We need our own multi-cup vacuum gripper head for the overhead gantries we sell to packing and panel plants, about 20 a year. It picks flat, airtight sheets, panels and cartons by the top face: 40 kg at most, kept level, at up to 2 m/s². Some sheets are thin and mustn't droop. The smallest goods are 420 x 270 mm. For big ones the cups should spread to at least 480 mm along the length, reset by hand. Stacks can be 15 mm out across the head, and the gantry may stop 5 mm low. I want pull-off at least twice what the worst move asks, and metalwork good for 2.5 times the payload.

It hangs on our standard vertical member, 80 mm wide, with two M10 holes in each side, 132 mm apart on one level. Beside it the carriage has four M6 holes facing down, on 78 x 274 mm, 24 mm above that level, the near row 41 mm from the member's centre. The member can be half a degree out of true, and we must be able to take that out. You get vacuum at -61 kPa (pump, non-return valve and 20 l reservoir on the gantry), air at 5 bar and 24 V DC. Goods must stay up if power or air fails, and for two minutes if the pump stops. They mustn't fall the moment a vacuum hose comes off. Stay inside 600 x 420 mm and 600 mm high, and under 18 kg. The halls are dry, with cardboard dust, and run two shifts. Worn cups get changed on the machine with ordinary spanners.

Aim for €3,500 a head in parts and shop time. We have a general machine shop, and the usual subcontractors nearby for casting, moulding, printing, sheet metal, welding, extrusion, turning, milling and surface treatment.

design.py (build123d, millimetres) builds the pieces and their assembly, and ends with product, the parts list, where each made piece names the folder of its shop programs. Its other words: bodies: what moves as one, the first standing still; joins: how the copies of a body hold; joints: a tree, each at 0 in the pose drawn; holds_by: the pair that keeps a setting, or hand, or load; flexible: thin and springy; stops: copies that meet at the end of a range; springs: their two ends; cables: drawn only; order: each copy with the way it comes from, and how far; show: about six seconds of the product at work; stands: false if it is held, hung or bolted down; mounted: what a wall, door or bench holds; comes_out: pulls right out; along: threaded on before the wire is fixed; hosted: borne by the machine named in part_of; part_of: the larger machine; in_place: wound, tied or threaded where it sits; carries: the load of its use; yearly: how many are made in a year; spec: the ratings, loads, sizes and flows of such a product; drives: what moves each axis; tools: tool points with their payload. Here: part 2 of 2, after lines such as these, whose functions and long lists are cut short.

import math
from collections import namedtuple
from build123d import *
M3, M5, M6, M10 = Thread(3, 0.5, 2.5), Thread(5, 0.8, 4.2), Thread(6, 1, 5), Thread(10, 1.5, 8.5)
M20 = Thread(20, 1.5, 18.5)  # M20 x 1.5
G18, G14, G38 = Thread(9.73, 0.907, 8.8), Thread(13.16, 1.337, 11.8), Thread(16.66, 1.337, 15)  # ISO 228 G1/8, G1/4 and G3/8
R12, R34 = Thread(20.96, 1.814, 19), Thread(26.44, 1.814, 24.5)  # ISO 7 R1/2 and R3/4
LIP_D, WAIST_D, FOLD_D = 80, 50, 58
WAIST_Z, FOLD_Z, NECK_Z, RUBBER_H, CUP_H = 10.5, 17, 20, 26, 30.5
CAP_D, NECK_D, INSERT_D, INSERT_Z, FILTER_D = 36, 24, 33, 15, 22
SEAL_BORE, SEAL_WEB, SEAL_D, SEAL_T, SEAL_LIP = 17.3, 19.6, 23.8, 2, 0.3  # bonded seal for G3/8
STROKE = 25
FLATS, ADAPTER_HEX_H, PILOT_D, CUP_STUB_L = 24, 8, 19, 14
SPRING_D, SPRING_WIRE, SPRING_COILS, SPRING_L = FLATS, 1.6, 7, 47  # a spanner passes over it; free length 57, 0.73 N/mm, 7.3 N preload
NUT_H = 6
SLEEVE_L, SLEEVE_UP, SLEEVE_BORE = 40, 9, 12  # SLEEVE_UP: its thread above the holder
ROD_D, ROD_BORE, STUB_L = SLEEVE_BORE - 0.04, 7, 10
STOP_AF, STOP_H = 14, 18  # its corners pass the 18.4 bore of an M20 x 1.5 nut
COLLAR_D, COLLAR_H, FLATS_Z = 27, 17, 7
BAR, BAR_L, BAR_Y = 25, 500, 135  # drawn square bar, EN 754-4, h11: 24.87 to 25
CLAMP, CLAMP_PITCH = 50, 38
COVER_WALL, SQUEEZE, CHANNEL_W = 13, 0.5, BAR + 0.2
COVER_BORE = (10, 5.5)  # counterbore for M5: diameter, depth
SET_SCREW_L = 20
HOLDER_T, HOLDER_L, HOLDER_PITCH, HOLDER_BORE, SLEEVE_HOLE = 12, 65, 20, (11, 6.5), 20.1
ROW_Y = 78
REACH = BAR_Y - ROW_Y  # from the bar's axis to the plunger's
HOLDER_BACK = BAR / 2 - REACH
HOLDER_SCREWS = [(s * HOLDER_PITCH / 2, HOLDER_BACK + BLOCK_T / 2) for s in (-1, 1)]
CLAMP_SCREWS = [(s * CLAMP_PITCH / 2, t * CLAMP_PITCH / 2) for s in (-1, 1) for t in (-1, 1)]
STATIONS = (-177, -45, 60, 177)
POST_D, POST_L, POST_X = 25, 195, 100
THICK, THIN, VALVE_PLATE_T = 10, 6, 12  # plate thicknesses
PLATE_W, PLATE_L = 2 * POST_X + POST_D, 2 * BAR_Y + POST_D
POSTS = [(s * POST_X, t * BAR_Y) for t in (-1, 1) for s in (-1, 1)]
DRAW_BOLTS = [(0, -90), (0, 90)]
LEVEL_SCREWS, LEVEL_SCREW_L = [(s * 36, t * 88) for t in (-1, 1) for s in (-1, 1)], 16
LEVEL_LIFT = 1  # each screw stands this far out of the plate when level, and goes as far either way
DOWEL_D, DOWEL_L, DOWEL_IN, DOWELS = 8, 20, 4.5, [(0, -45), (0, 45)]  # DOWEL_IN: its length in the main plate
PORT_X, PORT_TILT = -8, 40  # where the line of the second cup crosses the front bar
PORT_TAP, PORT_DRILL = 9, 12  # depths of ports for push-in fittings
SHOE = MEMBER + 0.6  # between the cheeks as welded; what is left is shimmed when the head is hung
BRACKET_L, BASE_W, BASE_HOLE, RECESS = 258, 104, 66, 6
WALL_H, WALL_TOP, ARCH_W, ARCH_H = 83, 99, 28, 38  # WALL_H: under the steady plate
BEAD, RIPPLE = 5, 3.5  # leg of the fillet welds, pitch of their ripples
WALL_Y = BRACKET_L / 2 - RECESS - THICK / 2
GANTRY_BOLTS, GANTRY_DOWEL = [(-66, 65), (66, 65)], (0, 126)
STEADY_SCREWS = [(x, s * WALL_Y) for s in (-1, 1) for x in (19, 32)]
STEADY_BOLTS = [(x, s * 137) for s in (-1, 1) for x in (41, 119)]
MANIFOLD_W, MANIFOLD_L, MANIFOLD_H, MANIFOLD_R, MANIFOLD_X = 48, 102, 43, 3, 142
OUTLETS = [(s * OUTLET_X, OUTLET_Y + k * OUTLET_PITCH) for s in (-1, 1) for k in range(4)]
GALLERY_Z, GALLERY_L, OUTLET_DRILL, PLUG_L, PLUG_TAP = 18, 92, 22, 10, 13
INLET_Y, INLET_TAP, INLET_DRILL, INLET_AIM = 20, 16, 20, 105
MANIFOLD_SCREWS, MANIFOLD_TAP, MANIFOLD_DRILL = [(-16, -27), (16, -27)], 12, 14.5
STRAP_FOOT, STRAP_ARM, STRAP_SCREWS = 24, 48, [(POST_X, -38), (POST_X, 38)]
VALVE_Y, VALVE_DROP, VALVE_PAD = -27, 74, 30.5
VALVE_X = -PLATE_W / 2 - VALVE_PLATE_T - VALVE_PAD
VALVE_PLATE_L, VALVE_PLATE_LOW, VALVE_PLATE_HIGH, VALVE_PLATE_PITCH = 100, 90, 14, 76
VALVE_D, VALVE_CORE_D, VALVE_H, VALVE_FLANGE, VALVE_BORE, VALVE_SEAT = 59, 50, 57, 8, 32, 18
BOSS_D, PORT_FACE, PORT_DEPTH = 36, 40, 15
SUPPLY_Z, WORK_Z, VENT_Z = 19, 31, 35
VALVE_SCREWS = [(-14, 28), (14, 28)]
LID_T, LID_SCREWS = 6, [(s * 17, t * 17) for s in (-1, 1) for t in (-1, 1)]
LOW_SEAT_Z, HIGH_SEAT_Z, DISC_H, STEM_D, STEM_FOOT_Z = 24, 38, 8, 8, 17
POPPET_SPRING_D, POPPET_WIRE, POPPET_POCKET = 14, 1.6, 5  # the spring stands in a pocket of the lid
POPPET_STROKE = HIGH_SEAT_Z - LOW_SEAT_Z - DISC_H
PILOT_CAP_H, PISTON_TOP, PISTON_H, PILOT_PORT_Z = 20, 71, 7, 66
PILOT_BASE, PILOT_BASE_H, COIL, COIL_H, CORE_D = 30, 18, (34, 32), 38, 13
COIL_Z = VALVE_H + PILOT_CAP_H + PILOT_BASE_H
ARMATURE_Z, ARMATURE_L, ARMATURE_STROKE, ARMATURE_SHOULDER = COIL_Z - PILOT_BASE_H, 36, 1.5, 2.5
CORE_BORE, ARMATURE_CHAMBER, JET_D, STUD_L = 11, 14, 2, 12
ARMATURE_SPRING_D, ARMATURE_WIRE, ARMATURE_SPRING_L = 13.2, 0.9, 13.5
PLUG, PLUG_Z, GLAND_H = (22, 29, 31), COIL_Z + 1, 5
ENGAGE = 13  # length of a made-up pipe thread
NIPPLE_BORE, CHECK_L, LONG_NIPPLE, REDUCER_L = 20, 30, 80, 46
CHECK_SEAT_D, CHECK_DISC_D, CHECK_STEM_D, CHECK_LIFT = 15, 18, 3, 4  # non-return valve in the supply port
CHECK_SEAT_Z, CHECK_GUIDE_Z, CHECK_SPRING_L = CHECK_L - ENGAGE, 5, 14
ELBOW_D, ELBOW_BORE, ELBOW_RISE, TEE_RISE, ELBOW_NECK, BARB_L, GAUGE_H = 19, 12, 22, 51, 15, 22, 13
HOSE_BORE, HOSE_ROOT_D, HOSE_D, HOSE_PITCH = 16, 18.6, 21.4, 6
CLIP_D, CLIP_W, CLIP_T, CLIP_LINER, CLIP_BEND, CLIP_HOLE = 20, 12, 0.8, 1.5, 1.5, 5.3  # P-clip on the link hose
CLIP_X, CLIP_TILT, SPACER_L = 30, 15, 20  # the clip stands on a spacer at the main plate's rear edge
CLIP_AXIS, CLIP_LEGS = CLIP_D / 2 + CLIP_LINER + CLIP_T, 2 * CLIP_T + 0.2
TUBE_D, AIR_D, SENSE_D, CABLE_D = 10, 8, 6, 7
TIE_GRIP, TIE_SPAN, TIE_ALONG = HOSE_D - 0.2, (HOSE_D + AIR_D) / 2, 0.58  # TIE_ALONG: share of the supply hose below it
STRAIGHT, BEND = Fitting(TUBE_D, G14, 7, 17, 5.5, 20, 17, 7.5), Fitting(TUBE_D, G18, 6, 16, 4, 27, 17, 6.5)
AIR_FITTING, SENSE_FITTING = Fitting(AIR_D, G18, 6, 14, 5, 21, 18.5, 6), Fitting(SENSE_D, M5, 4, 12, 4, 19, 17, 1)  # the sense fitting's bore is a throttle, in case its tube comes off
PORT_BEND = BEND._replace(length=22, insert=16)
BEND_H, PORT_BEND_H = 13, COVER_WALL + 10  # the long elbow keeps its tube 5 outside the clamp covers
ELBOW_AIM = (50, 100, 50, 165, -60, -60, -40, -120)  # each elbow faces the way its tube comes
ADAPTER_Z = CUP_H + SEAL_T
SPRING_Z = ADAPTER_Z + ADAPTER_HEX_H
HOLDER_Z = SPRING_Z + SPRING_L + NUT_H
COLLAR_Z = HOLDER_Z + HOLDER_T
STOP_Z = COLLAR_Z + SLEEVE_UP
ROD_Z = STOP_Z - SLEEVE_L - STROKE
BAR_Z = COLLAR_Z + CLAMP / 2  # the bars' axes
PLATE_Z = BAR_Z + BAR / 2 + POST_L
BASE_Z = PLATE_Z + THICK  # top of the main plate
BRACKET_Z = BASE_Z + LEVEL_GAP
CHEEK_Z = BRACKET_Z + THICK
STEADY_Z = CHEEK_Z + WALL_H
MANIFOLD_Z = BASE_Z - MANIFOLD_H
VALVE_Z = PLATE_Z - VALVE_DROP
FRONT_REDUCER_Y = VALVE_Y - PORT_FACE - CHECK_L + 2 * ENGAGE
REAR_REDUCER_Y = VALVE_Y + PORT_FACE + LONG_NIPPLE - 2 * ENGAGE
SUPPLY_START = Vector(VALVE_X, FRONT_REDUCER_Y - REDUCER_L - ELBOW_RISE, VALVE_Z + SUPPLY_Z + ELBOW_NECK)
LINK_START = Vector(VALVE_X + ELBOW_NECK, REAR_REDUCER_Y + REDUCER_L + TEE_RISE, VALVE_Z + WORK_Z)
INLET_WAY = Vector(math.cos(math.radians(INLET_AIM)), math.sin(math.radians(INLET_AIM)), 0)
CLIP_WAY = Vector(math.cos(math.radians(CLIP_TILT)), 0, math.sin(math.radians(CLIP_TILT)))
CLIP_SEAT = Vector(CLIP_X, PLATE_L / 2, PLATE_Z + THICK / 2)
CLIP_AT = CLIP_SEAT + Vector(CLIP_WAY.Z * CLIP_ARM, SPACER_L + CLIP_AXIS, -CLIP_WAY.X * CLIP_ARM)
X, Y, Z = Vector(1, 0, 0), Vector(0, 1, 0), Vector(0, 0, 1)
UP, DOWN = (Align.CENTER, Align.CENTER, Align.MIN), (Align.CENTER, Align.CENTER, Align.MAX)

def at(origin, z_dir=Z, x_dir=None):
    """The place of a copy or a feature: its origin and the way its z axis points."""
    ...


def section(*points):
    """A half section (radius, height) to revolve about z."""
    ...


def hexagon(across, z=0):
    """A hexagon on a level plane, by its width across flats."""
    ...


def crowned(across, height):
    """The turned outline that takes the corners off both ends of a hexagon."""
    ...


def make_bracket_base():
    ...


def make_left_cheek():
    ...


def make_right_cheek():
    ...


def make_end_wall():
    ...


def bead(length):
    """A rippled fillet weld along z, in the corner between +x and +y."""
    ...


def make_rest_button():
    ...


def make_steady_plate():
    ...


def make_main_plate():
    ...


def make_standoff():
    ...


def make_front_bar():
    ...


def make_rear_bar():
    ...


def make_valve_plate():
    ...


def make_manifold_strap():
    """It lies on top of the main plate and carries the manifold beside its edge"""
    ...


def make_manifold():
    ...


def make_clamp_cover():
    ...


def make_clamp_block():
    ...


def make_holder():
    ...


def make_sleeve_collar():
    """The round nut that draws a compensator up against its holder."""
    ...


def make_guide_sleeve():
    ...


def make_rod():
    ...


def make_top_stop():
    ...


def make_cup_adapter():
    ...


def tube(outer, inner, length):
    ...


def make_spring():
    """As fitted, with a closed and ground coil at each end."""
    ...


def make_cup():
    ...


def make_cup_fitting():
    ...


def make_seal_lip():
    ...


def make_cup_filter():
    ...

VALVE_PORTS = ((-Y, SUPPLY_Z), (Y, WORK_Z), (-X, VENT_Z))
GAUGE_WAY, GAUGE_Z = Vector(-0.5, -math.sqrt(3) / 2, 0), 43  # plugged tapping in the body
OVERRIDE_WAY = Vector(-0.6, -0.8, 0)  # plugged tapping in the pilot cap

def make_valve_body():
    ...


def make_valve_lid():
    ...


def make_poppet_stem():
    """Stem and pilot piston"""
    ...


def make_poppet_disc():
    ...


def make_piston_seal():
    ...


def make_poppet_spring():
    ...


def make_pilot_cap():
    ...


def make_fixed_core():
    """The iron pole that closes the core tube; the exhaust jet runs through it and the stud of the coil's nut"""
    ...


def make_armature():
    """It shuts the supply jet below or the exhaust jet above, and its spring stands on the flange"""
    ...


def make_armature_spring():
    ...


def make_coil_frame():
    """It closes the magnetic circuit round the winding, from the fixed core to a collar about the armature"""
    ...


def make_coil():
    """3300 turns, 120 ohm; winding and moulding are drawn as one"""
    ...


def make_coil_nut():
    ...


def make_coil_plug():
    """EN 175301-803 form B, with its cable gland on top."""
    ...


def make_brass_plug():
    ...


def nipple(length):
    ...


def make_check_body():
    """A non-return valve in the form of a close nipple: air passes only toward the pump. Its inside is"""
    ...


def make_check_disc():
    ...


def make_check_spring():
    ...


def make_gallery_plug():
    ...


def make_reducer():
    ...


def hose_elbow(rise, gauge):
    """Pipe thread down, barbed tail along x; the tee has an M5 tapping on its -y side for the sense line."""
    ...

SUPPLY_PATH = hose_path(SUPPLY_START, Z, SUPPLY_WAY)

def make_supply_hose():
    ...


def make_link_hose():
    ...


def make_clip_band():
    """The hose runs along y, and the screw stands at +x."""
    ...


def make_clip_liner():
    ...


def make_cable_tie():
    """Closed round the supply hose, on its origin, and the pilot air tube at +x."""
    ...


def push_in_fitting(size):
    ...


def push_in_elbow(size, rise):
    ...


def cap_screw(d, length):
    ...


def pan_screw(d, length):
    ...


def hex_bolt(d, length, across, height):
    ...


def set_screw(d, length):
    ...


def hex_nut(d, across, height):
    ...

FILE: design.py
def make_draw_nut():
    d, across, height = 12, 18, 10.8
    with BuildPart() as nut:
        extrude(hexagon(across), height)
        revolve(crowned(across, height), Axis.Z, mode=Mode.INTERSECT)
        revolve(section((0, height), (8.45, height), (8.45, 13.2), (7.2, 14.4), (0, 14.4)), Axis.Z)  # the collar with its nylon ring
        Hole(d / 2)
    return nut.part


def make_dowel():
    with BuildPart() as pin:
        Cylinder(DOWEL_D / 2, DOWEL_L, align=UP)
        chamfer(pin.edges().filter_by(GeomType.CIRCLE), 0.8)
    return pin.part


# ---------------------------------------------------------------- places

# Stations 1 to 4 are on the front bar and 5 to 8 on the rear one; each has its origin under the plunger, y pointing inward.
CUPS = [(x, s * ROW_Y) for s in (-1, 1) for x in STATIONS]
UNITS = [Location((x, y, 0), (0, 0, 0 if y < 0 else 180)) for x, y in CUPS]
COVER = at((0, -REACH - BAR / 2 - COVER_WALL, BAR_Z), Y)
BLOCK = at((0, HOLDER_BACK, BAR_Z), Y)
ELBOWS = [Location((x, y, STOP_Z + STOP_H), (0, 0, aim)) for (x, y), aim in zip(CUPS, ELBOW_AIM)]
PORT_AIM = Vector(math.cos(math.radians(PORT_TILT)), 0, math.sin(math.radians(PORT_TILT)))
PORT_ELBOW = at((PORT_X, -BAR_Y - BAR / 2, BAR_Z), -Y, PORT_AIM)
VALVE = Location((VALVE_X, VALVE_Y, VALVE_Z))
FITTINGS = [at((MANIFOLD_X + x, y, MANIFOLD_Z), -Z) for x, y in OUTLETS]
FITTINGS.append(at((PORT_X, -BAR_Y + BAR / 2, BAR_Z), Y, Z))
AIR = VALVE * at((0, -VALVE_D / 2 - 1, PILOT_PORT_Z), -Y)
SENSE = at(LINK_START - X * ELBOW_NECK + Z * GAUGE_H)
CHECK = VALVE * at((0, -PORT_FACE, SUPPLY_Z), -Y)
CLIP = at(CLIP_AT - Y * CLIP_AXIS, Y, Y.cross(-CLIP_WAY))
TIE = at(SUPPLY_PATH @ TIE_ALONG, SUPPLY_PATH % TIE_ALONG, (SUPPLY_PATH % TIE_ALONG).cross(Vector(1, 2, 0)))
SIDE = SHOE / 2 + THIN
WALL_FACE, FOOT_BEAD_L, CHEEK_BEAD_L = WALL_Y + THICK / 2, (SHOE - ARCH_W) / 2 - BEAD, BRACKET_L - 4  # the long beads lie at the foot of the cheeks


def seam(start, way, u, v):
    """The place of a weld bead that runs one way from its start, in the corner between two directions."""
    return at(start, way, u if u.cross(v).dot(way) > 0 else v)


if __name__ == "__main__":
    end_wall, standoff, dowel = make_end_wall(), make_standoff(), make_dowel()
    cover, block, holder = make_clamp_cover(), make_clamp_block(), make_holder()
    button, left_bead, right_bead, foot_bead, cheek_bead = make_rest_button(), bead(WALL_TOP), bead(WALL_H), bead(FOOT_BEAD_L), bead(CHEEK_BEAD_L)
    sleeve, collar, rod, top_stop, adapter, spring = make_guide_sleeve(), make_sleeve_collar(), make_rod(), make_top_stop(), make_cup_adapter(), make_spring()
    cup, cup_fitting, cup_filter, seal_ring, seal_lip = make_cup(), make_cup_fitting(), make_cup_filter(), tube(SEAL_D, SEAL_WEB, SEAL_T), make_seal_lip()
    elbow, fitting = push_in_elbow(BEND, BEND_H), push_in_fitting(STRAIGHT)
    reducer, barb_elbow, brass_plug = make_reducer(), hose_elbow(ELBOW_RISE, False), make_brass_plug()
    m5x16, m5x25, m5x45, m6x16, m6x20, m12x50 = cap_screw(5, 16), cap_screw(5, 25), cap_screw(5, 45), cap_screw(6, 16), cap_screw(6, 20), cap_screw(12, 50)
    m10x40, m10x25, gantry_bolt, lid_screw = cap_screw(10, 40), cap_screw(10, 25), hex_bolt(10, 25, 16, 6.4), pan_screw(5, 12)
    lock_screw, level_screw = set_screw(6, SET_SCREW_L), set_screw(6, LEVEL_SCREW_L)
    sleeve_nut, draw_nut = hex_nut(M20.d, FLATS, NUT_H), make_draw_nut()
    washer10, washer12, large_washer = tube(20, 10.5, 2), tube(24, 13, 2.5), tube(37, 13, 3)
    gantry = [at((s * SIDE, y, CHEEK_Z + z), s * X) for s in (-1, 1) for y, z in GANTRY_BOLTS]

    assembly = Compound(children=[
        Location((0, 0, BRACKET_Z)) * make_bracket_base(),  # Bracket base-1
        at((-SIDE, 0, CHEEK_Z), X) * make_left_cheek(),  # Left cheek-1
        at((SHOE / 2, 0, CHEEK_Z), X) * make_right_cheek(),  # Right cheek-1
        *[at((0, s * WALL_Y, CHEEK_Z), -Y) * end_wall for s in (-1, 1)],  # End wall
        *[seam((-SHOE / 2, s * WALL_FACE, CHEEK_Z), Z, X, s * Y) * left_bead for s in (-1, 1)],  # Left bead
        *[seam((SHOE / 2, s * WALL_FACE, CHEEK_Z), Z, -X, s * Y) * right_bead for s in (-1, 1)],  # Right bead
        *[seam((t * ARCH_W / 2, s * WALL_FACE, CHEEK_Z), t * X, Z, s * Y) * foot_bead for s in (-1, 1) for t in (-1, 1)],  # Foot bead
        *[seam((s * SIDE, -CHEEK_BEAD_L / 2, CHEEK_Z), Y, Z, s * X) * cheek_bead for s in (-1, 1)],  # Cheek bead
        *[place * washer10 for place in gantry],  # Gantry washer
        *[place * Pos(Z=2) * gantry_bolt for place in gantry],  # Gantry bolt
        Location((0, 0, STEADY_Z)) * make_steady_plate(),  # Steady plate-1
        *[Location((x, y, STEADY_Z + THIN)) * m5x16 for x, y in STEADY_SCREWS],  # Steady screw
        *[at((x, y, STEADY_Z), -Z) * m6x16 for x, y in STEADY_BOLTS],  # Steady bolt
        *[Location((x, y, BASE_Z - DOWEL_IN)) * dowel for x, y in DOWELS],  # Dowel
        *[Location((x, y, BRACKET_Z)) * button for x, y in LEVEL_SCREWS],  # Rest button
        Location((0, 0, PLATE_Z)) * make_main_plate(),  # Main plate-1
        *[at((x, y, PLATE_Z), -Z) * large_washer for x, y in DRAW_BOLTS],  # Large washer
        *[at((x, y, PLATE_Z - 3), -Z) * m12x50 for x, y in DRAW_BOLTS],  # Draw bolt
        *[Location((x, y, CHEEK_Z)) * washer12 for x, y in DRAW_BOLTS],  # Draw washer
        *[Location((x, y, CHEEK_Z + 2.5)) * draw_nut for x, y in DRAW_BOLTS],  # Draw nut
        *[at((x, y, BASE_Z + LEVEL_LIFT - LEVEL_SCREW_L), -Z) * level_screw for x, y in LEVEL_SCREWS],  # Levelling screw
        *[Location((x, y, PLATE_Z - POST_L)) * standoff for x, y in POSTS],  # Standoff
        *[Location((x, y, BASE_Z)) * washer10 for x, y in POSTS],  # Standoff washer
        *[Location((x, y, BASE_Z + 2)) * m10x25 for x, y in POSTS],  # Standoff bolt
        Location((0, -BAR_Y, BAR_Z)) * make_front_bar(),  # Front bar-1
        Location((0, BAR_Y, BAR_Z)) * make_rear_bar(),  # Rear bar-1
        *[at((x, y, BAR_Z - BAR / 2), -Z) * washer10 for x, y in POSTS],  # Bar washer
        *[at((x, y, BAR_Z - BAR / 2 - 2), -Z) * m10x40 for x, y in POSTS],  # Bar bolt
        *[unit * COVER * cover for unit in UNITS],  # Clamp cover
        *[unit * COVER * at((x, y, COVER_BORE[1]), -Z) * m5x45 for unit in UNITS for x, y in CLAMP_SCREWS],  # Cover screw
        *[unit * COVER * at((0, 0, COVER_WALL - SET_SCREW_L), -Z) * lock_screw for unit in UNITS],  # Set screw
        *[unit * BLOCK * block for unit in UNITS],  # Clamp block
        *[unit * Pos(Z=HOLDER_Z) * holder for unit in UNITS],  # Holder
        *[unit * at((x, y, HOLDER_Z + HOLDER_BORE[1]), -Z) * m6x16 for unit in UNITS for x, y in HOLDER_SCREWS],  # Holder screw
        *[unit * Pos(Z=COLLAR_Z) * collar for unit in UNITS],  # Sleeve collar
        *[unit * Pos(Z=STOP_Z) * sleeve for unit in UNITS],  # Guide sleeve
        *[unit * Pos(Z=HOLDER_Z - NUT_H) * sleeve_nut for unit in UNITS],  # Sleeve nut
        *[unit * Pos(Z=SPRING_Z) * spring for unit in UNITS],  # Spring
        *[unit * Pos(Z=ROD_Z) * rod for unit in UNITS],  # Rod
        *[unit * Pos(Z=STOP_Z) * top_stop for unit in UNITS],  # Top stop
        *[unit * Pos(Z=ADAPTER_Z) * adapter for unit in UNITS],  # Cup adapter
        *[unit * Pos(Z=CUP_H) * seal_ring for unit in UNITS],  # Seal ring
        *[unit * Pos(Z=CUP_H) * seal_lip for unit in UNITS],  # Seal lip
        *[unit * cup_fitting for unit in UNITS],  # Cup fitting
        *[unit * cup_filter for unit in UNITS],  # Cup filter
        *[unit * cup for unit in UNITS],  # Cup
        *[place * elbow for place in ELBOWS],  # Tube elbow
        PORT_ELBOW * push_in_elbow(PORT_BEND, PORT_BEND_H),  # Port elbow-1
        *[place * fitting for place in FITTINGS],  # Tube fitting
        Location((MANIFOLD_X, 0, MANIFOLD_Z)) * make_manifold(),  # Manifold-1
        Location((0, 0, BASE_Z)) * make_manifold_strap(),  # Manifold strap-1
        *[Location((MANIFOLD_X + x, y, BASE_Z + THIN)) * m6x16 for x, y in MANIFOLD_SCREWS],  # Manifold screw
        *[Location((x, y, BASE_Z + THIN)) * m6x16 for x, y in STRAP_SCREWS],  # Strap screw
        at((-PLATE_W / 2 - VALVE_PLATE_T, VALVE_Y, PLATE_Z), X) * make_valve_plate(),  # Valve plate-1
        *[at((-PLATE_W / 2 - VALVE_PLATE_T, VALVE_Y + s * VALVE_PLATE_PITCH / 2, PLATE_Z + THICK / 2), -X) * m5x25 for s in (-1, 1)],  # Valve plate screw
        *[VALVE * at((VALVE_PAD + VALVE_PLATE_T, y, z), X) * m6x20 for y, z in VALVE_SCREWS],  # Valve screw
        VALVE * make_valve_body(),  # Valve body-1
        VALVE * make_valve_lid(),  # Valve lid-1
        *[VALVE * at((x, y, -LID_T), -Z) * lid_screw for x, y in LID_SCREWS],  # Lid screw
        VALVE * make_poppet_stem(),  # Poppet stem-1
        VALVE * make_poppet_disc(),  # Poppet disc-1
        VALVE * make_piston_seal(),  # Piston seal-1
        VALVE * Pos(Z=-POPPET_POCKET) * make_poppet_spring(),  # Poppet spring-1
        VALVE * make_pilot_cap(),  # Pilot cap-1
        VALVE * make_fixed_core(),  # Fixed core-1
        VALVE * make_armature(),  # Armature-1
        VALVE * Pos(Z=ARMATURE_Z + ARMATURE_SHOULDER) * make_armature_spring(),  # Armature spring-1
        VALVE * make_coil(),  # Coil-1
        VALVE * make_coil_frame(),  # Coil frame-1
        VALVE * make_coil_nut(),  # Coil nut-1
        VALVE * make_coil_plug(),  # Coil plug-1
        VALVE * at((0, 3 - COIL[1] / 2 - PLUG[1], PLUG_Z + 10), -Y) * pan_screw(3, 30),  # Plug screw-1
        *[VALVE * at(Z * z + way * r, way, Z) * brass_plug for way, r, z in ((GAUGE_WAY, VALVE_D / 2 - 1, GAUGE_Z), (OVERRIDE_WAY, VALVE_D / 2, PILOT_PORT_Z))],  # Brass plug
        CHECK * make_check_body(),  # Check body-1
        CHECK * make_check_disc(),  # Check disc-1
        CHECK * Pos(Z=CHECK_GUIDE_Z - CHECK_SPRING_L) * make_check_spring(),  # Check spring-1
        VALVE * at((0, PORT_FACE, WORK_Z), Y) * nipple(LONG_NIPPLE),  # Long nipple-1
        at((VALVE_X, FRONT_REDUCER_Y, VALVE_Z + SUPPLY_Z), -Y) * reducer,  # Reducer-1
        at((VALVE_X, REAR_REDUCER_Y, VALVE_Z + WORK_Z), Y) * reducer,  # Reducer-2
        at((VALVE_X, FRONT_REDUCER_Y - REDUCER_L, VALVE_Z + SUPPLY_Z), -Y, Z) * barb_elbow,  # Hose elbow-1
        at((MANIFOLD_X, INLET_Y, BASE_Z), Z, INLET_WAY) * barb_elbow,  # Hose elbow-2
        at((MANIFOLD_X, MANIFOLD_L / 2, MANIFOLD_Z + GALLERY_Z), Y) * make_gallery_plug(),  # Gallery plug-1
        at((VALVE_X, REAR_REDUCER_Y + REDUCER_L, VALVE_Z + WORK_Z), Y, X) * hose_elbow(TEE_RISE, True),  # Hose tee-1
        AIR * push_in_fitting(AIR_FITTING),  # Air fitting-1
        SENSE * push_in_fitting(SENSE_FITTING),  # Sense fitting-1
        make_supply_hose(),  # Supply hose-1
        make_link_hose(),  # Link hose-1
        at(CLIP_SEAT, Y) * tube(10, CLIP_HOLE, SPACER_L),  # Clip spacer-1
        CLIP * make_clip_band(),  # Clip band-1
        CLIP * make_clip_liner(),  # Clip liner-1
        at(CLIP_SEAT + Y * (SPACER_L + CLIP_LEGS), Y) * tube(10, CLIP_HOLE, 1),  # Clip washer-1
        at(CLIP_SEAT + Y * (SPACER_L + CLIP_LEGS + 1), Y) * cap_screw(5, 35),  # Clip screw-1
        TIE * make_cable_tie(),  # Cable tie-1
    ])


# ---------------------------------------------------------------- the product

AL, BRIGHT, GREY, DARK = "aluminium 6061-T6", "#b4bcc4 anodised aluminium", "#7d8388 anodised aluminium", "#38363d anodised aluminium"
CUP_UNIT = "bellows suction cup 80 mm, 1.5 folds, polyurethane, G3/8 female, with mesh filter, 170 N at -60 kPa"
PLUNGER_UNIT = "level compensator M20x1.5, 25 mm stroke, outside spring, G3/8 male below, G1/8 port above, 1500 N"
CHECK_UNIT = "non-return valve for vacuum, R3/4 male at both ends, 30 long, nitrile seat, opens at 2 kPa"
CLIP_UNIT = "P-clip 20 mm, long legs, band 12 wide, rubber-lined steel, M5"
SEAL_UNIT = "bonded seal G 3/8, 17.28 x 23.8 x 2.03, nitrile, 400 bar"
VALVE_UNIT = "3/2 poppet valve for vacuum, R3/4, normally open, solenoid pilot 24 V DC 4.8 W, pilot air 5 bar"
HOSE = {"material": "TPU", "finish": "#e6eaec plastic", "flexible": True, "tube": HOSE_D}
N = range(1, len(CUPS) + 1)
PAYLOAD = 40  # kg


def made(name, material, finish, *threads):
    return {name: {"folder": name.lower().replace(" ", "_"), "material": material, "finish": finish, **({"threads": list(threads)} if threads else {})}}


def bought(sold_as, material, finish, grams, *threads):
    return {"bought": sold_as, "material": material, "finish": finish, "grams": grams, **({"threads": list(threads)} if threads else {})}


def thread(size, male, start, way, length):
    return {"male": male, "d": size.d, "pitch": size.pitch, "from": list(start), "to": list(Vector(start) + way * length)}


def copies(name, *numbers):
    return [f"{name}-{k}" for k in numbers]


def each(name, count, station=1):
    """The copies of a piece that one station has."""
    return copies(name, *range(count * (station - 1) + 1, count * station + 1))


def put(names, way, travel):
    return {"put": [names] if isinstance(names, str) else names, "from": list(way), "travel": travel}


def socket(body, place, size):
    """A tube's end at the bottom of a push-in socket, and its straight run out of the collar."""
    way = place.z_axis.direction
    return [[body, list(place.position + way * d), list(way)] for d in (size.length - size.insert, size.length)]


def line(d, finish, start, way, end=()):
    return {"d": d, "finish": finish, "through": [*start, *[["frame", list(p)] for p in way], *[[body, p, [-c for c in v]] for body, p, v in reversed(end)]]}


def outlet(k):
    return socket("frame", FITTINGS[k], STRAIGHT)


def elbow_end(k):
    return socket(f"plunger {k}", ELBOWS[k - 1] * at(Z * BEND_H, X), BEND)


def clamp_range(k):
    """A clamp slides until it meets a standoff or the bar's port, or its cup the next one; the outer ones run to the bar's end."""
    a, b, c, d = STATIONS
    inner, outer, end = POST_X - (POST_D + CLAMP) / 2, POST_X + (POST_D + CLAMP) / 2, (BAR_L - CLAMP) / 2
    before = PORT_X - PORT_BEND.across / math.sqrt(3) * math.cos(math.radians(60 - PORT_TILT)) - CLAMP / 2
    low, high = ((-end, -outer), (-inner, before if k == 2 else c - LIP_D), (b + LIP_D, inner), (max(outer, c + LIP_D), end))[(k - 1) % 4]
    return [round(v - CUPS[k - 1][0], 1) for v in (low, high)]


def station_steps(k):
    inward = Y if k <= 4 else -Y
    return [
        {"group": f"unit {k}", "steps": [
            {"put": [f"Holder-{k}"]}, put([f"{name}-{k}" for name in COMPENSATOR_PIECES], -Z, 45), put(f"Sleeve collar-{k}", Z, 30), put(f"Tube elbow-{k}", Z, 15),
            put(f"Clamp block-{k}", Z, 60), put(each("Holder screw", 2, k), -Z, 25)]},
        put(f"@unit {k}", inward, 20), put(f"Clamp cover-{k}", -inward, 30), put(each("Cover screw", 4, k), -inward, 55), put(f"Set screw-{k}", -inward, 25)]


VALVE_PIECES = ["Valve body-1", "Valve lid-1", "Poppet stem-1", "Poppet disc-1", "Piston seal-1", "Poppet spring-1", "Pilot cap-1", "Fixed core-1", "Armature-1", "Armature spring-1", "Coil-1", "Coil frame-1", "Coil nut-1", *each("Brass plug", 2)]
COMPENSATOR_PIECES = ("Guide sleeve", "Sleeve nut", "Spring", "Rod", "Top stop", "Cup adapter")
BEADS = {"Left bead": (2, WALL_TOP), "Right bead": (2, WALL_H), "Foot bead": (4, FOOT_BEAD_L), "Cheek bead": (2, CHEEK_BEAD_L)}  # copies, length
PLUNGER_PIECES = ("Rod", "Top stop", "Cup adapter", "Seal ring", "Seal lip", "Cup fitting", "Cup filter", "Cup", "Tube elbow")
CLAMP_PIECES = {"Clamp cover": 1, "Cover screw": 4, "Set screw": 1, "Clamp block": 1, "Holder": 1, "Holder screw": 2, "Guide sleeve": 1, "Sleeve nut": 1, "Sleeve collar": 1, "Spring": 1}
CLAMP_STOPS = {1: {1: "Standoff-1"}, 2: {0: "Standoff-1", 1: "Port elbow-1"}, 3: {0: "Cup-2", 1: "Standoff-2"}, 4: {0: "Cup-3"},
               5: {1: "Standoff-3"}, 6: {0: "Standoff-3", 1: "Cup-7"}, 7: {0: "Cup-6", 1: "Standoff-4"}, 8: {0: "Cup-7"}}
TUBE = "#aebfd8 plastic"
O = Vector(0, 0, 0)

product = {
    "name": "Eight-cup vacuum gripper head",
    "yearly": 20,
    "pieces": {
        **made("Bracket base", AL, "aluminium"), **made("Left cheek", AL, "aluminium"), **made("Right cheek", AL, "aluminium"), **made("End wall", AL, "aluminium"),
        **made("Steady plate", AL, DARK), **made("Main plate", AL, DARK), **made("Standoff", AL, DARK),
        **made("Front bar", AL, GREY, thread(G18, False, (PORT_X, -BAR / 2, 0), Y, PORT_TAP), thread(G14, False, (PORT_X, BAR / 2, 0), -Y, PORT_TAP)), **made("Rear bar", AL, GREY),
        **made("Valve plate", AL, GREY), **made("Manifold strap", AL, BRIGHT), **made("Manifold", AL, BRIGHT),
        **made("Clamp cover", AL, BRIGHT), **made("Clamp block", AL, GREY), **made("Holder", AL, "#55545c anodised aluminium"),
        **made("Sleeve collar", AL, GREY, thread(M20, False, O, Z, COLLAR_H)),
        **{name: bought(f"TIG filler rod ER5356, as laid in a {BEAD} mm fillet {length:g} long", "aluminium 5052-H32", "aluminium", round(0.048 * length, 1)) for name, (count, length) in BEADS.items()},
        "Gantry bolt": {"bought": "ISO4017 M10x25", "finish": "zinc steel", "hosted": True},
        "Gantry washer": {"bought": "ISO7089 M10"},
        "Steady screw": {"bought": "ISO4762 M5x16"},
        "Steady bolt": {"bought": "ISO4762 M6x16", "finish": "zinc steel", "hosted": True},
        "Dowel": {"bought": f"ISO2338 {DOWEL_D}x{DOWEL_L}"},
        "Rest button": bought("rest button DIN 6321 form A, 16 x 5, stem 8 n6, hardened 58 HRC, ground", "hardened steel", "blackened steel", 11),
        "Large washer": bought("large washer ISO7093 M12, 37 x 3, zinc steel", "mild steel", "zinc steel", 22.2),
        "Draw bolt": {"bought": "ISO4762 M12x50", "finish": "zinc steel"},
        "Draw washer": {"bought": "ISO7089 M12"},
        "Draw nut": {"bought": "ISO7040 M12"},
        "Levelling screw": {"bought": f"ISO4026 M6x{LEVEL_SCREW_L}", "finish": "zinc steel"},
        "Standoff bolt": {"bought": "ISO4762 M10x25", "finish": "zinc steel"},
        "Standoff washer": {"bought": "ISO7089 M10"},
        "Bar bolt": {"bought": "ISO4762 M10x40", "finish": "zinc steel"},
        "Bar washer": {"bought": "ISO7089 M10"},
        "Cover screw": {"bought": "ISO4762 M5x45", "finish": "blackened steel"},
        "Set screw": {"bought": f"ISO4026 M6x{SET_SCREW_L}", "finish": "zinc steel"},
        "Holder screw": {"bought": "ISO4762 M6x16", "finish": "blackened steel"},
        "Manifold screw": {"bought": "ISO4762 M6x16"},
        "Strap screw": {"bought": "ISO4762 M6x16", "finish": "zinc steel"},
        "Valve plate screw": {"bought": "ISO4762 M5x25"},
        "Valve screw": {"bought": "ISO4762 M6x20"},
        "Lid screw": {"bought": "ISO7045 M5x12", "finish": "zinc steel"},
        "Plug screw": {"bought": "ISO7045 M3x30", "finish": "zinc steel"},
        "Clip screw": {"bought": "ISO4762 M5x35", "finish": "zinc steel"},
        "Clip washer": {"bought": "ISO7089 M5"},
        "Clip spacer": bought("aluminium round spacer M5 x 20, plain, outside 10", "aluminium", "aluminium", 3.05),
        "Clip band": bought(CLIP_UNIT, "zinc steel", "zinc steel", 7.7),
        "Clip liner": {**bought(CLIP_UNIT, "rubber", "black rubber", 2.1), "flexible": True},
        "Cable tie": {**bought("cable tie 3.6 x 140, nylon, 180 N", "PA6", "black plastic", 0.71), "flexible": True},
        "Guide sleeve": bought(PLUNGER_UNIT, "brass", "nickel", 58, thread(M20, True, O, -Z, SLEEVE_L)),
        "Sleeve nut": bought(PLUNGER_UNIT, "mild steel", "blackened steel", 8.3, thread(M20, False, O, Z, NUT_H)),
        "Spring": bought(PLUNGER_UNIT, "stainless spring steel 301", "stainless steel", 9.8),
        "Rod": bought(PLUNGER_UNIT, "stainless steel", "stainless steel", 43),
        "Top stop": bought(PLUNGER_UNIT, "brass", "brass", 14, thread(G18, False, Z * STOP_H, -Z, STOP_H - STUB_L)),
        "Cup adapter": bought(PLUNGER_UNIT, "aluminium", DARK, 20, thread(G38, True, -Z * SEAL_T, -Z, CUP_STUB_L - SEAL_T)),
        "Seal ring": bought(SEAL_UNIT, "zinc steel", "zinc steel", 2.3),
        "Seal lip": bought(SEAL_UNIT, "rubber NBR", "black rubber", 0.2),
        "Cup": bought(CUP_UNIT, "polyurethane rubber", "#1f49c8 rubber", 23),
        "Cup fitting": bought(CUP_UNIT, "aluminium", "aluminium", 21, thread(G38, False, Z * CUP_H, -Z, CUP_STUB_L)),
        "Cup filter": bought(CUP_UNIT, "stainless steel", "stainless steel", 1),
        **{name: bought(sold_as, "brass", "nickel", grams, thread(size.thread, True, O, -Z, size.thread_l)) for name, sold_as, size, grams in (
            ("Tube elbow", "push-in elbow R1/8, 10 mm tube, all metal, for vacuum", BEND, 32),
            ("Port elbow", "long push-in elbow R1/8, 10 mm tube, all metal, for vacuum", PORT_BEND, 38),
            ("Tube fitting", "push-in fitting G1/4 with O-ring, 10 mm tube, straight, all metal, short body, for vacuum", STRAIGHT, 24),
            ("Air fitting", "push-in pneumatic fitting G1/8, 8 mm tube, straight, 10 bar", AIR_FITTING, 17),
            ("Sense fitting", "push-in pneumatic fitting M5 with 1 mm throttle, 6 mm tube, straight, 10 bar", SENSE_FITTING, 11))},
        "Valve body": {"inside": "aluminium"} | bought(VALVE_UNIT, "aluminium", "#e8ecec paint", 320,
                             *[thread(R34, False, Z * z + way * PORT_FACE, -way, PORT_DEPTH) for way, z in VALVE_PORTS],
                             *[thread(M6, False, (VALVE_PAD, y, z), -X, 10) for y, z in VALVE_SCREWS], *[thread(M5, False, (x, y, 0), Z, 7) for x, y in LID_SCREWS],
                             thread(M5, False, Z * GAUGE_Z + GAUGE_WAY * (VALVE_D / 2 - 1), -GAUGE_WAY, 5)),
        "Valve lid": bought(VALVE_UNIT, "aluminium", "black paint", 62),
        "Poppet stem": bought(VALVE_UNIT, "aluminium", "aluminium", 18),
        "Poppet disc": bought(VALVE_UNIT, "rubber NBR", "black rubber", 4),
        "Piston seal": bought(VALVE_UNIT, "rubber NBR", "black rubber", 0.6),
        "Poppet spring": bought(VALVE_UNIT, "stainless steel", "stainless steel", 5),
        "Pilot cap": bought(VALVE_UNIT, "aluminium", "black paint", 156, thread(G18, False, Z * PILOT_PORT_Z - Y * (VALVE_D / 2 + 1), Y, 7),
                            thread(M5, False, Z * PILOT_PORT_Z + OVERRIDE_WAY * VALVE_D / 2, -OVERRIDE_WAY, 5)),
        "Fixed core": bought(VALVE_UNIT, "stainless steel 430", "stainless steel", 26, thread(M10, True, Z * (COIL_Z + COIL_H), Z, STUD_L)),
        "Armature": bought(VALVE_UNIT, "stainless steel 430", "stainless steel", 22),
        "Armature spring": bought(VALVE_UNIT, "stainless steel", "stainless steel", 1.6),
        "Coil": bought(VALVE_UNIT, "copper wire in PA6-GF30", "#24222c plastic", 87, thread(M3, False, (0, -COIL[1] / 2, PLUG_Z + 10), Y, 7)),
        "Coil frame": bought(VALVE_UNIT, "steel DC01", "zinc steel", 36),
        "Coil nut": bought(VALVE_UNIT, "PA6-GF30", "black plastic", 4, thread(M10, False, Z * (COIL_Z + COIL_H), Z, 13)),
        "Brass plug": bought(VALVE_UNIT, "brass", "brass", 1.7, thread(M5, True, O, -Z, 4)),
        "Coil plug": bought("valve plug EN 175301-803 form B, 24 V, with suppressor diode and cable gland", "PA6-GF30", "#33323f plastic", 20),
        **{name: bought(sold_as, material, finish, grams, thread(R34, True, O, -Z, ENGAGE), thread(R34, True, Z * (length - 2 * ENGAGE), Z, ENGAGE))
           for name, sold_as, material, finish, length, grams in (
               ("Check body", CHECK_UNIT, "brass", "nickel", CHECK_L, 62), ("Long nipple", f"pipe nipple R3/4 x {LONG_NIPPLE}", "mild steel", "#6b6258 steel", LONG_NIPPLE, 147))},
        "Check disc": bought(CHECK_UNIT, "acetal (POM)", "black plastic", 1.3),
        "Check spring": bought(CHECK_UNIT, "stainless steel", "stainless steel", 0.2),
        "Gallery plug": bought("taper screw plug DIN906 R1/2, steel, hexagon socket 10", "mild steel", "zinc steel", 22, thread(R12, True, O, -Z, PLUG_L)),
        "Reducer": bought("reducing socket Rp3/4 x Rp1/2, black malleable iron", "cast iron", "#423c40 paint", 135, thread(R34, False, O, Z, 16), thread(R12, False, Z * REDUCER_L, -Z, 16)),
        "Hose elbow": bought("elbow hose barb fitting R1/2, hose 16 mm, nylon", "PA6", "#dfe6e2 plastic", 14, thread(R12, True, O, -Z, ENGAGE)),
        "Hose tee": bought("long elbow hose barb fitting R1/2, hose 16 mm, with M5 gauge port in a brass insert, nylon", "PA6", "#c4cac8 plastic", 17,
                           thread(R12, True, O, -Z, ENGAGE), thread(M5, False, Z * TEE_RISE - Y * GAUGE_H, Y, 6)),
        "Supply hose": {"bought": "spiral suction hose, 16 mm bore", "grams": 35, **HOSE},  # it runs on to the pump and is cut off above the bracket
        "Link hose": {"bought": "spiral suction hose, 16 mm bore, 0.42 m", "grams": 55, **HOSE},
    },
    "bodies": {
        "frame": ["Main plate-1"],
        **{f"clamp {k}": [c for name, count in CLAMP_PIECES.items() for c in each(name, count, k)] for k in N},
        **{f"plunger {k}": [f"{name}-{k}" for name in PLUNGER_PIECES] for k in N},
        "poppet": ["Poppet stem-1", "Poppet disc-1", "Piston seal-1"],
        "armature": ["Armature-1"],
        "check disc": ["Check disc-1"],
    },

    # Screws take medium thread locker: M5 at 4 N m, M6 at 7 N m, M10 at 20 N m, the sleeve collars at 15 N m.
    # The head is levelled with the two M12 draw bolts snug; their locking nuts then take 15 N m. That is 3.1 kN on each levelling screw, against 0.9 kN in service:
    # 250 MPa on its hardened button, and 21 MPa on the welded aluminium under that.
    # All taper pipe threads take anaerobic sealant, or PTFE tape in nylon. Neither this nor the locker is listed as a join
    "joins": [
        # TIG fillet welds, from outside
        *[[side, "Bracket base-1", "weld"] for side in ("Left cheek-1", "Right cheek-1", "End wall-1", "End wall-2")],
        *[[wall, side, "weld"] for wall in each("End wall", 2) for side in ("Left cheek-1", "Right cheek-1")],
        *[[bead, f"End wall-{k}", "weld"] for k in (1, 2) for bead in (f"Left bead-{k}", f"Right bead-{k}", *each("Foot bead", 2, k))],
        *[[bead, "Bracket base-1", "weld"] for bead in each("Cheek bead", 2)],
        *[[pin, "Bracket base-1", "press"] for pin in each("Dowel", 2) + each("Rest button", 4)],
        ["Fixed core-1", "Pilot cap-1", "crimp"],  # the valve's maker rolls the core tube into a groove of the core; the groove is not drawn
        ["Clip liner-1", "Link hose-1", "clamp"], ["Cable tie-1", "Supply hose-1", "tie"],
        # the hoses are stretched over three barbs each, without clips
        ["Supply hose-1", "Hose elbow-1", "press"], ["Link hose-1", "Hose tee-1", "press"], ["Link hose-1", "Hose elbow-2", "press"],
    ],
    # A clamp slides only while its five screws are slack; each range holds with the neighbours as drawn.
    # A plunger can also turn in its bushes as far as its tube lets it, and each bellows gives 15 mm and tilts; these have no joints
    "joints": [
        *[{"name": f"pitch {k}", "type": "slide", "on": "frame", "moves": f"clamp {k}", "at": [x, math.copysign(BAR_Y, y), BAR_Z], "axis": [1, 0, 0], "range": clamp_range(k),
           "holds_by": [f"Clamp cover-{k}", "Front bar-1" if y < 0 else "Rear bar-1"], **({"comes_out": True} if abs(x) > POST_X else {})} for k, (x, y) in zip(N, CUPS)],
        *[{"name": f"stroke {k}", "type": "slide", "on": f"clamp {k}", "moves": f"plunger {k}", "at": [x, y, COLLAR_Z], "axis": [0, 0, 1], "range": [0, STROKE]} for k, (x, y) in zip(N, CUPS)],
        {"name": "valve", "type": "slide", "on": "frame", "moves": "poppet", "at": [VALVE_X, VALVE_Y, VALVE_Z + VALVE_H], "axis": [0, 0, -1], "range": [0, POPPET_STROKE]},
        {"name": "pilot", "type": "slide", "on": "frame", "moves": "armature", "at": [VALVE_X, VALVE_Y, VALVE_Z + COIL_Z], "axis": [0, 0, 1], "range": [0, ARMATURE_STROKE]},
        {"name": "check", "type": "slide", "on": "frame", "moves": "check disc", "at": list(CHECK.position), "axis": [0, -1, 0], "range": [0, CHECK_LIFT], "holds_by": "load"},
    ],
    "stops": [
        *[{"joint": f"pitch {k}", "at": clamp_range(k)[end], "between": [f"Cup-{k}" if other.startswith("Cup") else f"Clamp cover-{k}", other]} for k in N for end, other in CLAMP_STOPS[k].items()],
        *[{"joint": f"stroke {k}", "at": 0, "between": [f"Top stop-{k}", f"Guide sleeve-{k}"]} for k in N],
        *[{"joint": f"stroke {k}", "at": STROKE, "between": [f"Cup adapter-{k}", f"Guide sleeve-{k}"]} for k in N],
        {"joint": "valve", "at": 0, "between": ["Poppet disc-1", "Valve body-1"]}, {"joint": "valve", "at": POPPET_STROKE, "between": ["Poppet disc-1", "Valve lid-1"]},
        {"joint": "pilot", "at": 0, "between": ["Armature-1", "Pilot cap-1"]}, {"joint": "pilot", "at": ARMATURE_STROKE, "between": ["Armature-1", "Fixed core-1"]},
        *[{"joint": "check", "at": end, "between": ["Check disc-1", "Check body-1"]} for end in (0, CHECK_LIFT)],
    ],
    "springs": [
        *[{"copy": f"Spring-{k}", "from": [f"plunger {k}", [x, y, SPRING_Z]], "to": [f"clamp {k}", [x, y, SPRING_Z + SPRING_L]]} for k, (x, y) in zip(N, CUPS)],
        {"copy": "Poppet spring-1", "from": ["frame", [VALVE_X, VALVE_Y, VALVE_Z - POPPET_POCKET]], "to": ["poppet", [VALVE_X, VALVE_Y, VALVE_Z + STEM_FOOT_Z]]},
        {"copy": "Armature spring-1", "from": ["armature", [VALVE_X, VALVE_Y, VALVE_Z + ARMATURE_Z + ARMATURE_SHOULDER]],
         "to": ["frame", [VALVE_X, VALVE_Y, VALVE_Z + ARMATURE_Z + ARMATURE_SHOULDER + ARMATURE_SPRING_L]]},
        {"copy": "Check spring-1", "from": ["check disc", list(CHECK.position - Y * (CHECK_GUIDE_Z - CHECK_SPRING_L))], "to": ["frame", list(CHECK.position - Y * CHECK_GUIDE_Z)]},
    ],
    # The head has no motor; both drives lie inside the bought valve. Pilot air at 5 bar on its 32 mm piston gives 400 N
    "drives": [
        {"joint": "valve", "by": ["Pilot cap-1", "Poppet stem-1"], "rated": 400, "peak": 400, "speed": 200},
        {"joint": "pilot", "by": ["Coil-1", "Armature-1"], "rated": 8, "peak": 8, "speed": 150},
    ],
    # The one rating: 40 kg (392 N), level and airtight, at -61 kPa and at most 2 m/s2, which with friction 0.5 asks 552 N.
    # Eight cups pull off at 1360 N; the 45 mm bores of their bellows alone draw 776 N.
    "tools": [{"on": f"Cup fitting-{k}", "at": [x, y, 0], "payload_kg": PAYLOAD / len(CUPS)} for k, (x, y) in zip(N, CUPS)],
    # Supplies, all from the gantry:
    #   vacuum, -61 kPa: pump, its non-return valve and a 20 l reservoir on the gantry; then supply hose, the head's non-return valve, valve, link hose, manifold, one tube to each cup
    #   pilot air, 5 bar: 8 mm tube to the pilot cap
    #   24 V DC, 0.2 A: three-core cable (plus, 0 V, earth) from an output of the gantry's controller to the coil plug
    #   sense line: 6 mm tube from the hose tee to the vacuum switch on the carriage, which permits lifting and gives the alarm when the vacuum falls
    # The tubes are polyurethane, bent to three diameters at least, with about 30 mm to spare at the ends of each clamp's range.
    # The last three lines run on to the carriage and are cut off above the bracket
    # The coil's output is fused in the gantry's cabinet. The stop button cuts the coil; the springs of armature and poppet then keep the vacuum on.
    # If the pump stops, the reservoir holds the load (6 minutes at a leak of 1 l/min); if the supply hose parts, the head's non-return valve shuts.
    "cables": [
        line(TUBE_D, TUBE, outlet(1), [(116, -11, 208), (40, -1, 163), (-38, 5, 170), (-106, -7, 147)], elbow_end(1)),
        line(TUBE_D, TUBE, outlet(0), [(114, -46, 246), (74, -112, 217), (46, -167, 173)], socket("frame", PORT_ELBOW * at(Z * PORT_BEND_H, X), PORT_BEND)),
        line(TUBE_D, TUBE, outlet(8), [(-5, -83, 131), (27, -31, 141), (17, 0, 149), (-14, 10, 151), (-45, -8, 146)], elbow_end(2)),
        line(TUBE_D, TUBE, outlet(5), [(159, -4, 216), (122, -17, 155)], elbow_end(3)),
        line(TUBE_D, TUBE, outlet(4), [(133, -37, 237), (108, -43, 192), (120, -59, 156)], elbow_end(4)),
        line(TUBE_D, TUBE, outlet(2), [(131, 1, 214), (40, 14, 166), (-50, 20, 146), (-108, 15, 146)], elbow_end(5)),
        line(TUBE_D, TUBE, outlet(3), [(121, 33, 208), (54, 43, 165), (-6, 33, 153)], elbow_end(6)),
        line(TUBE_D, TUBE, outlet(6), [(145, -7, 223), (115, 0, 164)], elbow_end(7)),
        line(TUBE_D, TUBE, outlet(7), [(148, 22, 240), (139, 5, 188), (148, 26, 153)], elbow_end(8)),
        line(AIR_D, TUBE, socket("frame", AIR, AIR_FITTING), [(-158, -115, 354), (-143, -118, 394), *[(TIE * Pos(TIE_SPAN, 0, z)).position for z in (-12, 0)], (-102, -111, 476), (-90, -70, 525)]),
        line(SENSE_D, "#d8d4dc plastic", socket("frame", SENSE, SENSE_FITTING), [(-158, 152, 400), (-154, 140, 485), (-142, 130, 575)]),
        line(CABLE_D, "#d5dbe0 plastic", [["frame", [VALVE_X, VALVE_Y - COIL[1] / 2 - PLUG[1] + 10, VALVE_Z + PLUG_Z + PLUG[2] + z], [0, 0, 1]] for z in (-6, GLAND_H)],
             [(-149, -58, 415), (-124, -43, 436), (-98, -41, 483), (-88, -46, 525)]),
    ],
    "order": [
        {"put": ["Bracket base-1"]}, put(each("End wall", 2), Z, 20), put("Left cheek-1", -X, 20), put("Right cheek-1", X, 20),
        *[put(name, way, 10) for k, way in ((1, -Y), (2, Y)) for name in (f"Left bead-{k}", f"Right bead-{k}", *each("Foot bead", 2, k))], put(each("Cheek bead", 2), Z, 10),
        put(each("Dowel", 2), -Z, 15), put(each("Rest button", 4), -Z, 15),
        put("Main plate-1", -Z, 20), put(each("Large washer", 2), -Z, 10), put(each("Draw bolt", 2), -Z, 60), put(each("Draw washer", 2), Z, 180), put(each("Draw nut", 2), Z, 180),
        put(each("Levelling screw", 4), -Z, 20),
        put(each("Standoff", 4), -Z, 10), put(each("Standoff washer", 4), Z, 10), put(each("Standoff bolt", 4), Z, 35),
        put(["Front bar-1", "Rear bar-1"], -Z, 10), put(each("Bar washer", 4), -Z, 10), put(each("Bar bolt", 4), -Z, 45), put("Port elbow-1", -Y, 15), put("Tube fitting-9", Y, 15),
        {"group": "manifold", "steps": [{"put": ["Manifold-1"]}, *[put(name, -Z, 15) for name in each("Tube fitting", 8)], put("Gallery plug-1", Y, 15), put("Hose elbow-2", Z, 20),
                                        put("Manifold strap-1", Z, 10), put(each("Manifold screw", 2), Z, 20)]},
        put("@manifold", X, 90), put(each("Strap screw", 2), Z, 25),
        {"group": "valve", "steps": [{"put": VALVE_PIECES}, put(each("Lid screw", 4), -Z, 15), put("Air fitting-1", -Y, 15), put("Coil plug-1", -Y, 10), put("Plug screw-1", -Y, 35),
                                     put(["Check body-1", "Check disc-1", "Check spring-1"], -Y, 20), put("Reducer-1", -Y, 20), put("Hose elbow-1", -Y, 20),
                                     put("Long nipple-1", Y, 20), put("Reducer-2", Y, 20), put("Hose tee-1", Y, 20), put("Sense fitting-1", Z, 10),
                                     put("Valve plate-1", X, 20), put(each("Valve screw", 2), X, 25)]},
        put("@valve", -X, 60), put(each("Valve plate screw", 2), -X, 30),
        put("Steady plate-1", X, 60), put(each("Steady screw", 4), Z, 20),
        *[step for k in N for step in station_steps(k)],
        *[put([f"{name}-{k}" for name in unit], -Z, 15) for unit in (("Seal ring", "Seal lip"), ("Cup fitting", "Cup filter", "Cup")) for k in N],
        *[put(each(name, 2, side), way, 30) for side, way in ((1, -X), (2, X)) for name in ("Gantry washer", "Gantry bolt")], put(each("Steady bolt", 4), -Z, 20),
        put("Supply hose-1", Z, 30), {"put": ["Cable tie-1"], "in_place": "tied"},
        {"put": ["Link hose-1"], "in_place": "threaded"},  # bent round the rear standoffs and pushed on at each end
        {"put": ["Clip band-1", "Clip liner-1"], "along": "Link hose-1"}, put("Clip spacer-1", Z, 20), put("Clip washer-1", Y, 10), put("Clip screw-1", Y, 40),
    ],
    "show": [
        {"move": {"pilot": ARMATURE_STROKE, "valve": POPPET_STROKE}, "seconds": 0.3},  # vented on the way down
        {"move": {f"stroke {k}": STROKE / 2 for k in N}, "seconds": 0.9},  # the lips land on a level sheet
        {"move": {"pilot": 0, "valve": 0, "check": CHECK_LIFT}, "seconds": 0.3},  # vacuum on
        {"move": {**{f"stroke {k}": 0 for k in N}, "check": 0}, "seconds": 0.9},  # lifted: the stops carry the load, and the vacuum is shut in
        {"move": {f"stroke {k}": round(15 + x / 18, 1) for k, (x, y) in zip(N, CUPS)}, "seconds": 0.9},  # set down on a sloping stack
        {"move": {"pilot": ARMATURE_STROKE, "valve": POPPET_STROKE}, "seconds": 0.3},  # released
        {"move": {f"stroke {k}": 0 for k in N}, "seconds": 0.7},
        {"move": {f"pitch {k}": (-35, -15, 2, 35)[(k - 1) % 4] for k in N}, "seconds": 1},  # slackened and spread by hand for a longer sheet
        {"move": {**{f"pitch {k}": 0 for k in N}, "pilot": 0, "valve": 0}, "seconds": 1},
    ],
    "stands": False,
    "mounted": ["Left cheek-1", "Right cheek-1"],  # the steady plate is bolted up to the gantry too; here the cheeks carry all
    "part_of": "overhead gantry",
    "carries": [{"on": each("Cup fitting", 8), "newtons": 980}],  # what plungers, clamps and frame are built for: 2.5 times the payload; the cups are not rated to lift it
    "spec": {
        "grams": 13500,
        "volts": 24, "watts": 4.8,
        "flows": [
            {"of": "air", "bar": -0.61, "in": list(SUPPLY_START + Z * (BARB_L + 3)), "out": [*CUPS[0], INSERT_Z + 4], "open": {"valve": 0, "check": CHECK_LIFT}, "shut": {"valve": POPPET_STROKE, "check": CHECK_LIFT}, "bore": 5},
            {"of": "air", "bar": -0.61, "in": list(SUPPLY_START + Z * (BARB_L + 3)), "out": [MANIFOLD_X, 0, MANIFOLD_Z + GALLERY_Z], "open": {"valve": 0, "check": CHECK_LIFT}, "shut": {"valve": 0, "check": 0}, "bore": 5},
            {"of": "air", "bar": 0, "in": [VALVE_X - PORT_FACE + 3, VALVE_Y, VALVE_Z + VENT_Z], "out": [MANIFOLD_X, 0, MANIFOLD_Z + GALLERY_Z], "open": {"valve": POPPET_STROKE}, "shut": {"valve": 0}, "bore": 3},
        ],
        "loads": [{"on": "Cup adapter-1", "newtons": 1500, "way": [0, 0, -1]}],  # static proof pull on one plunger
    },
}
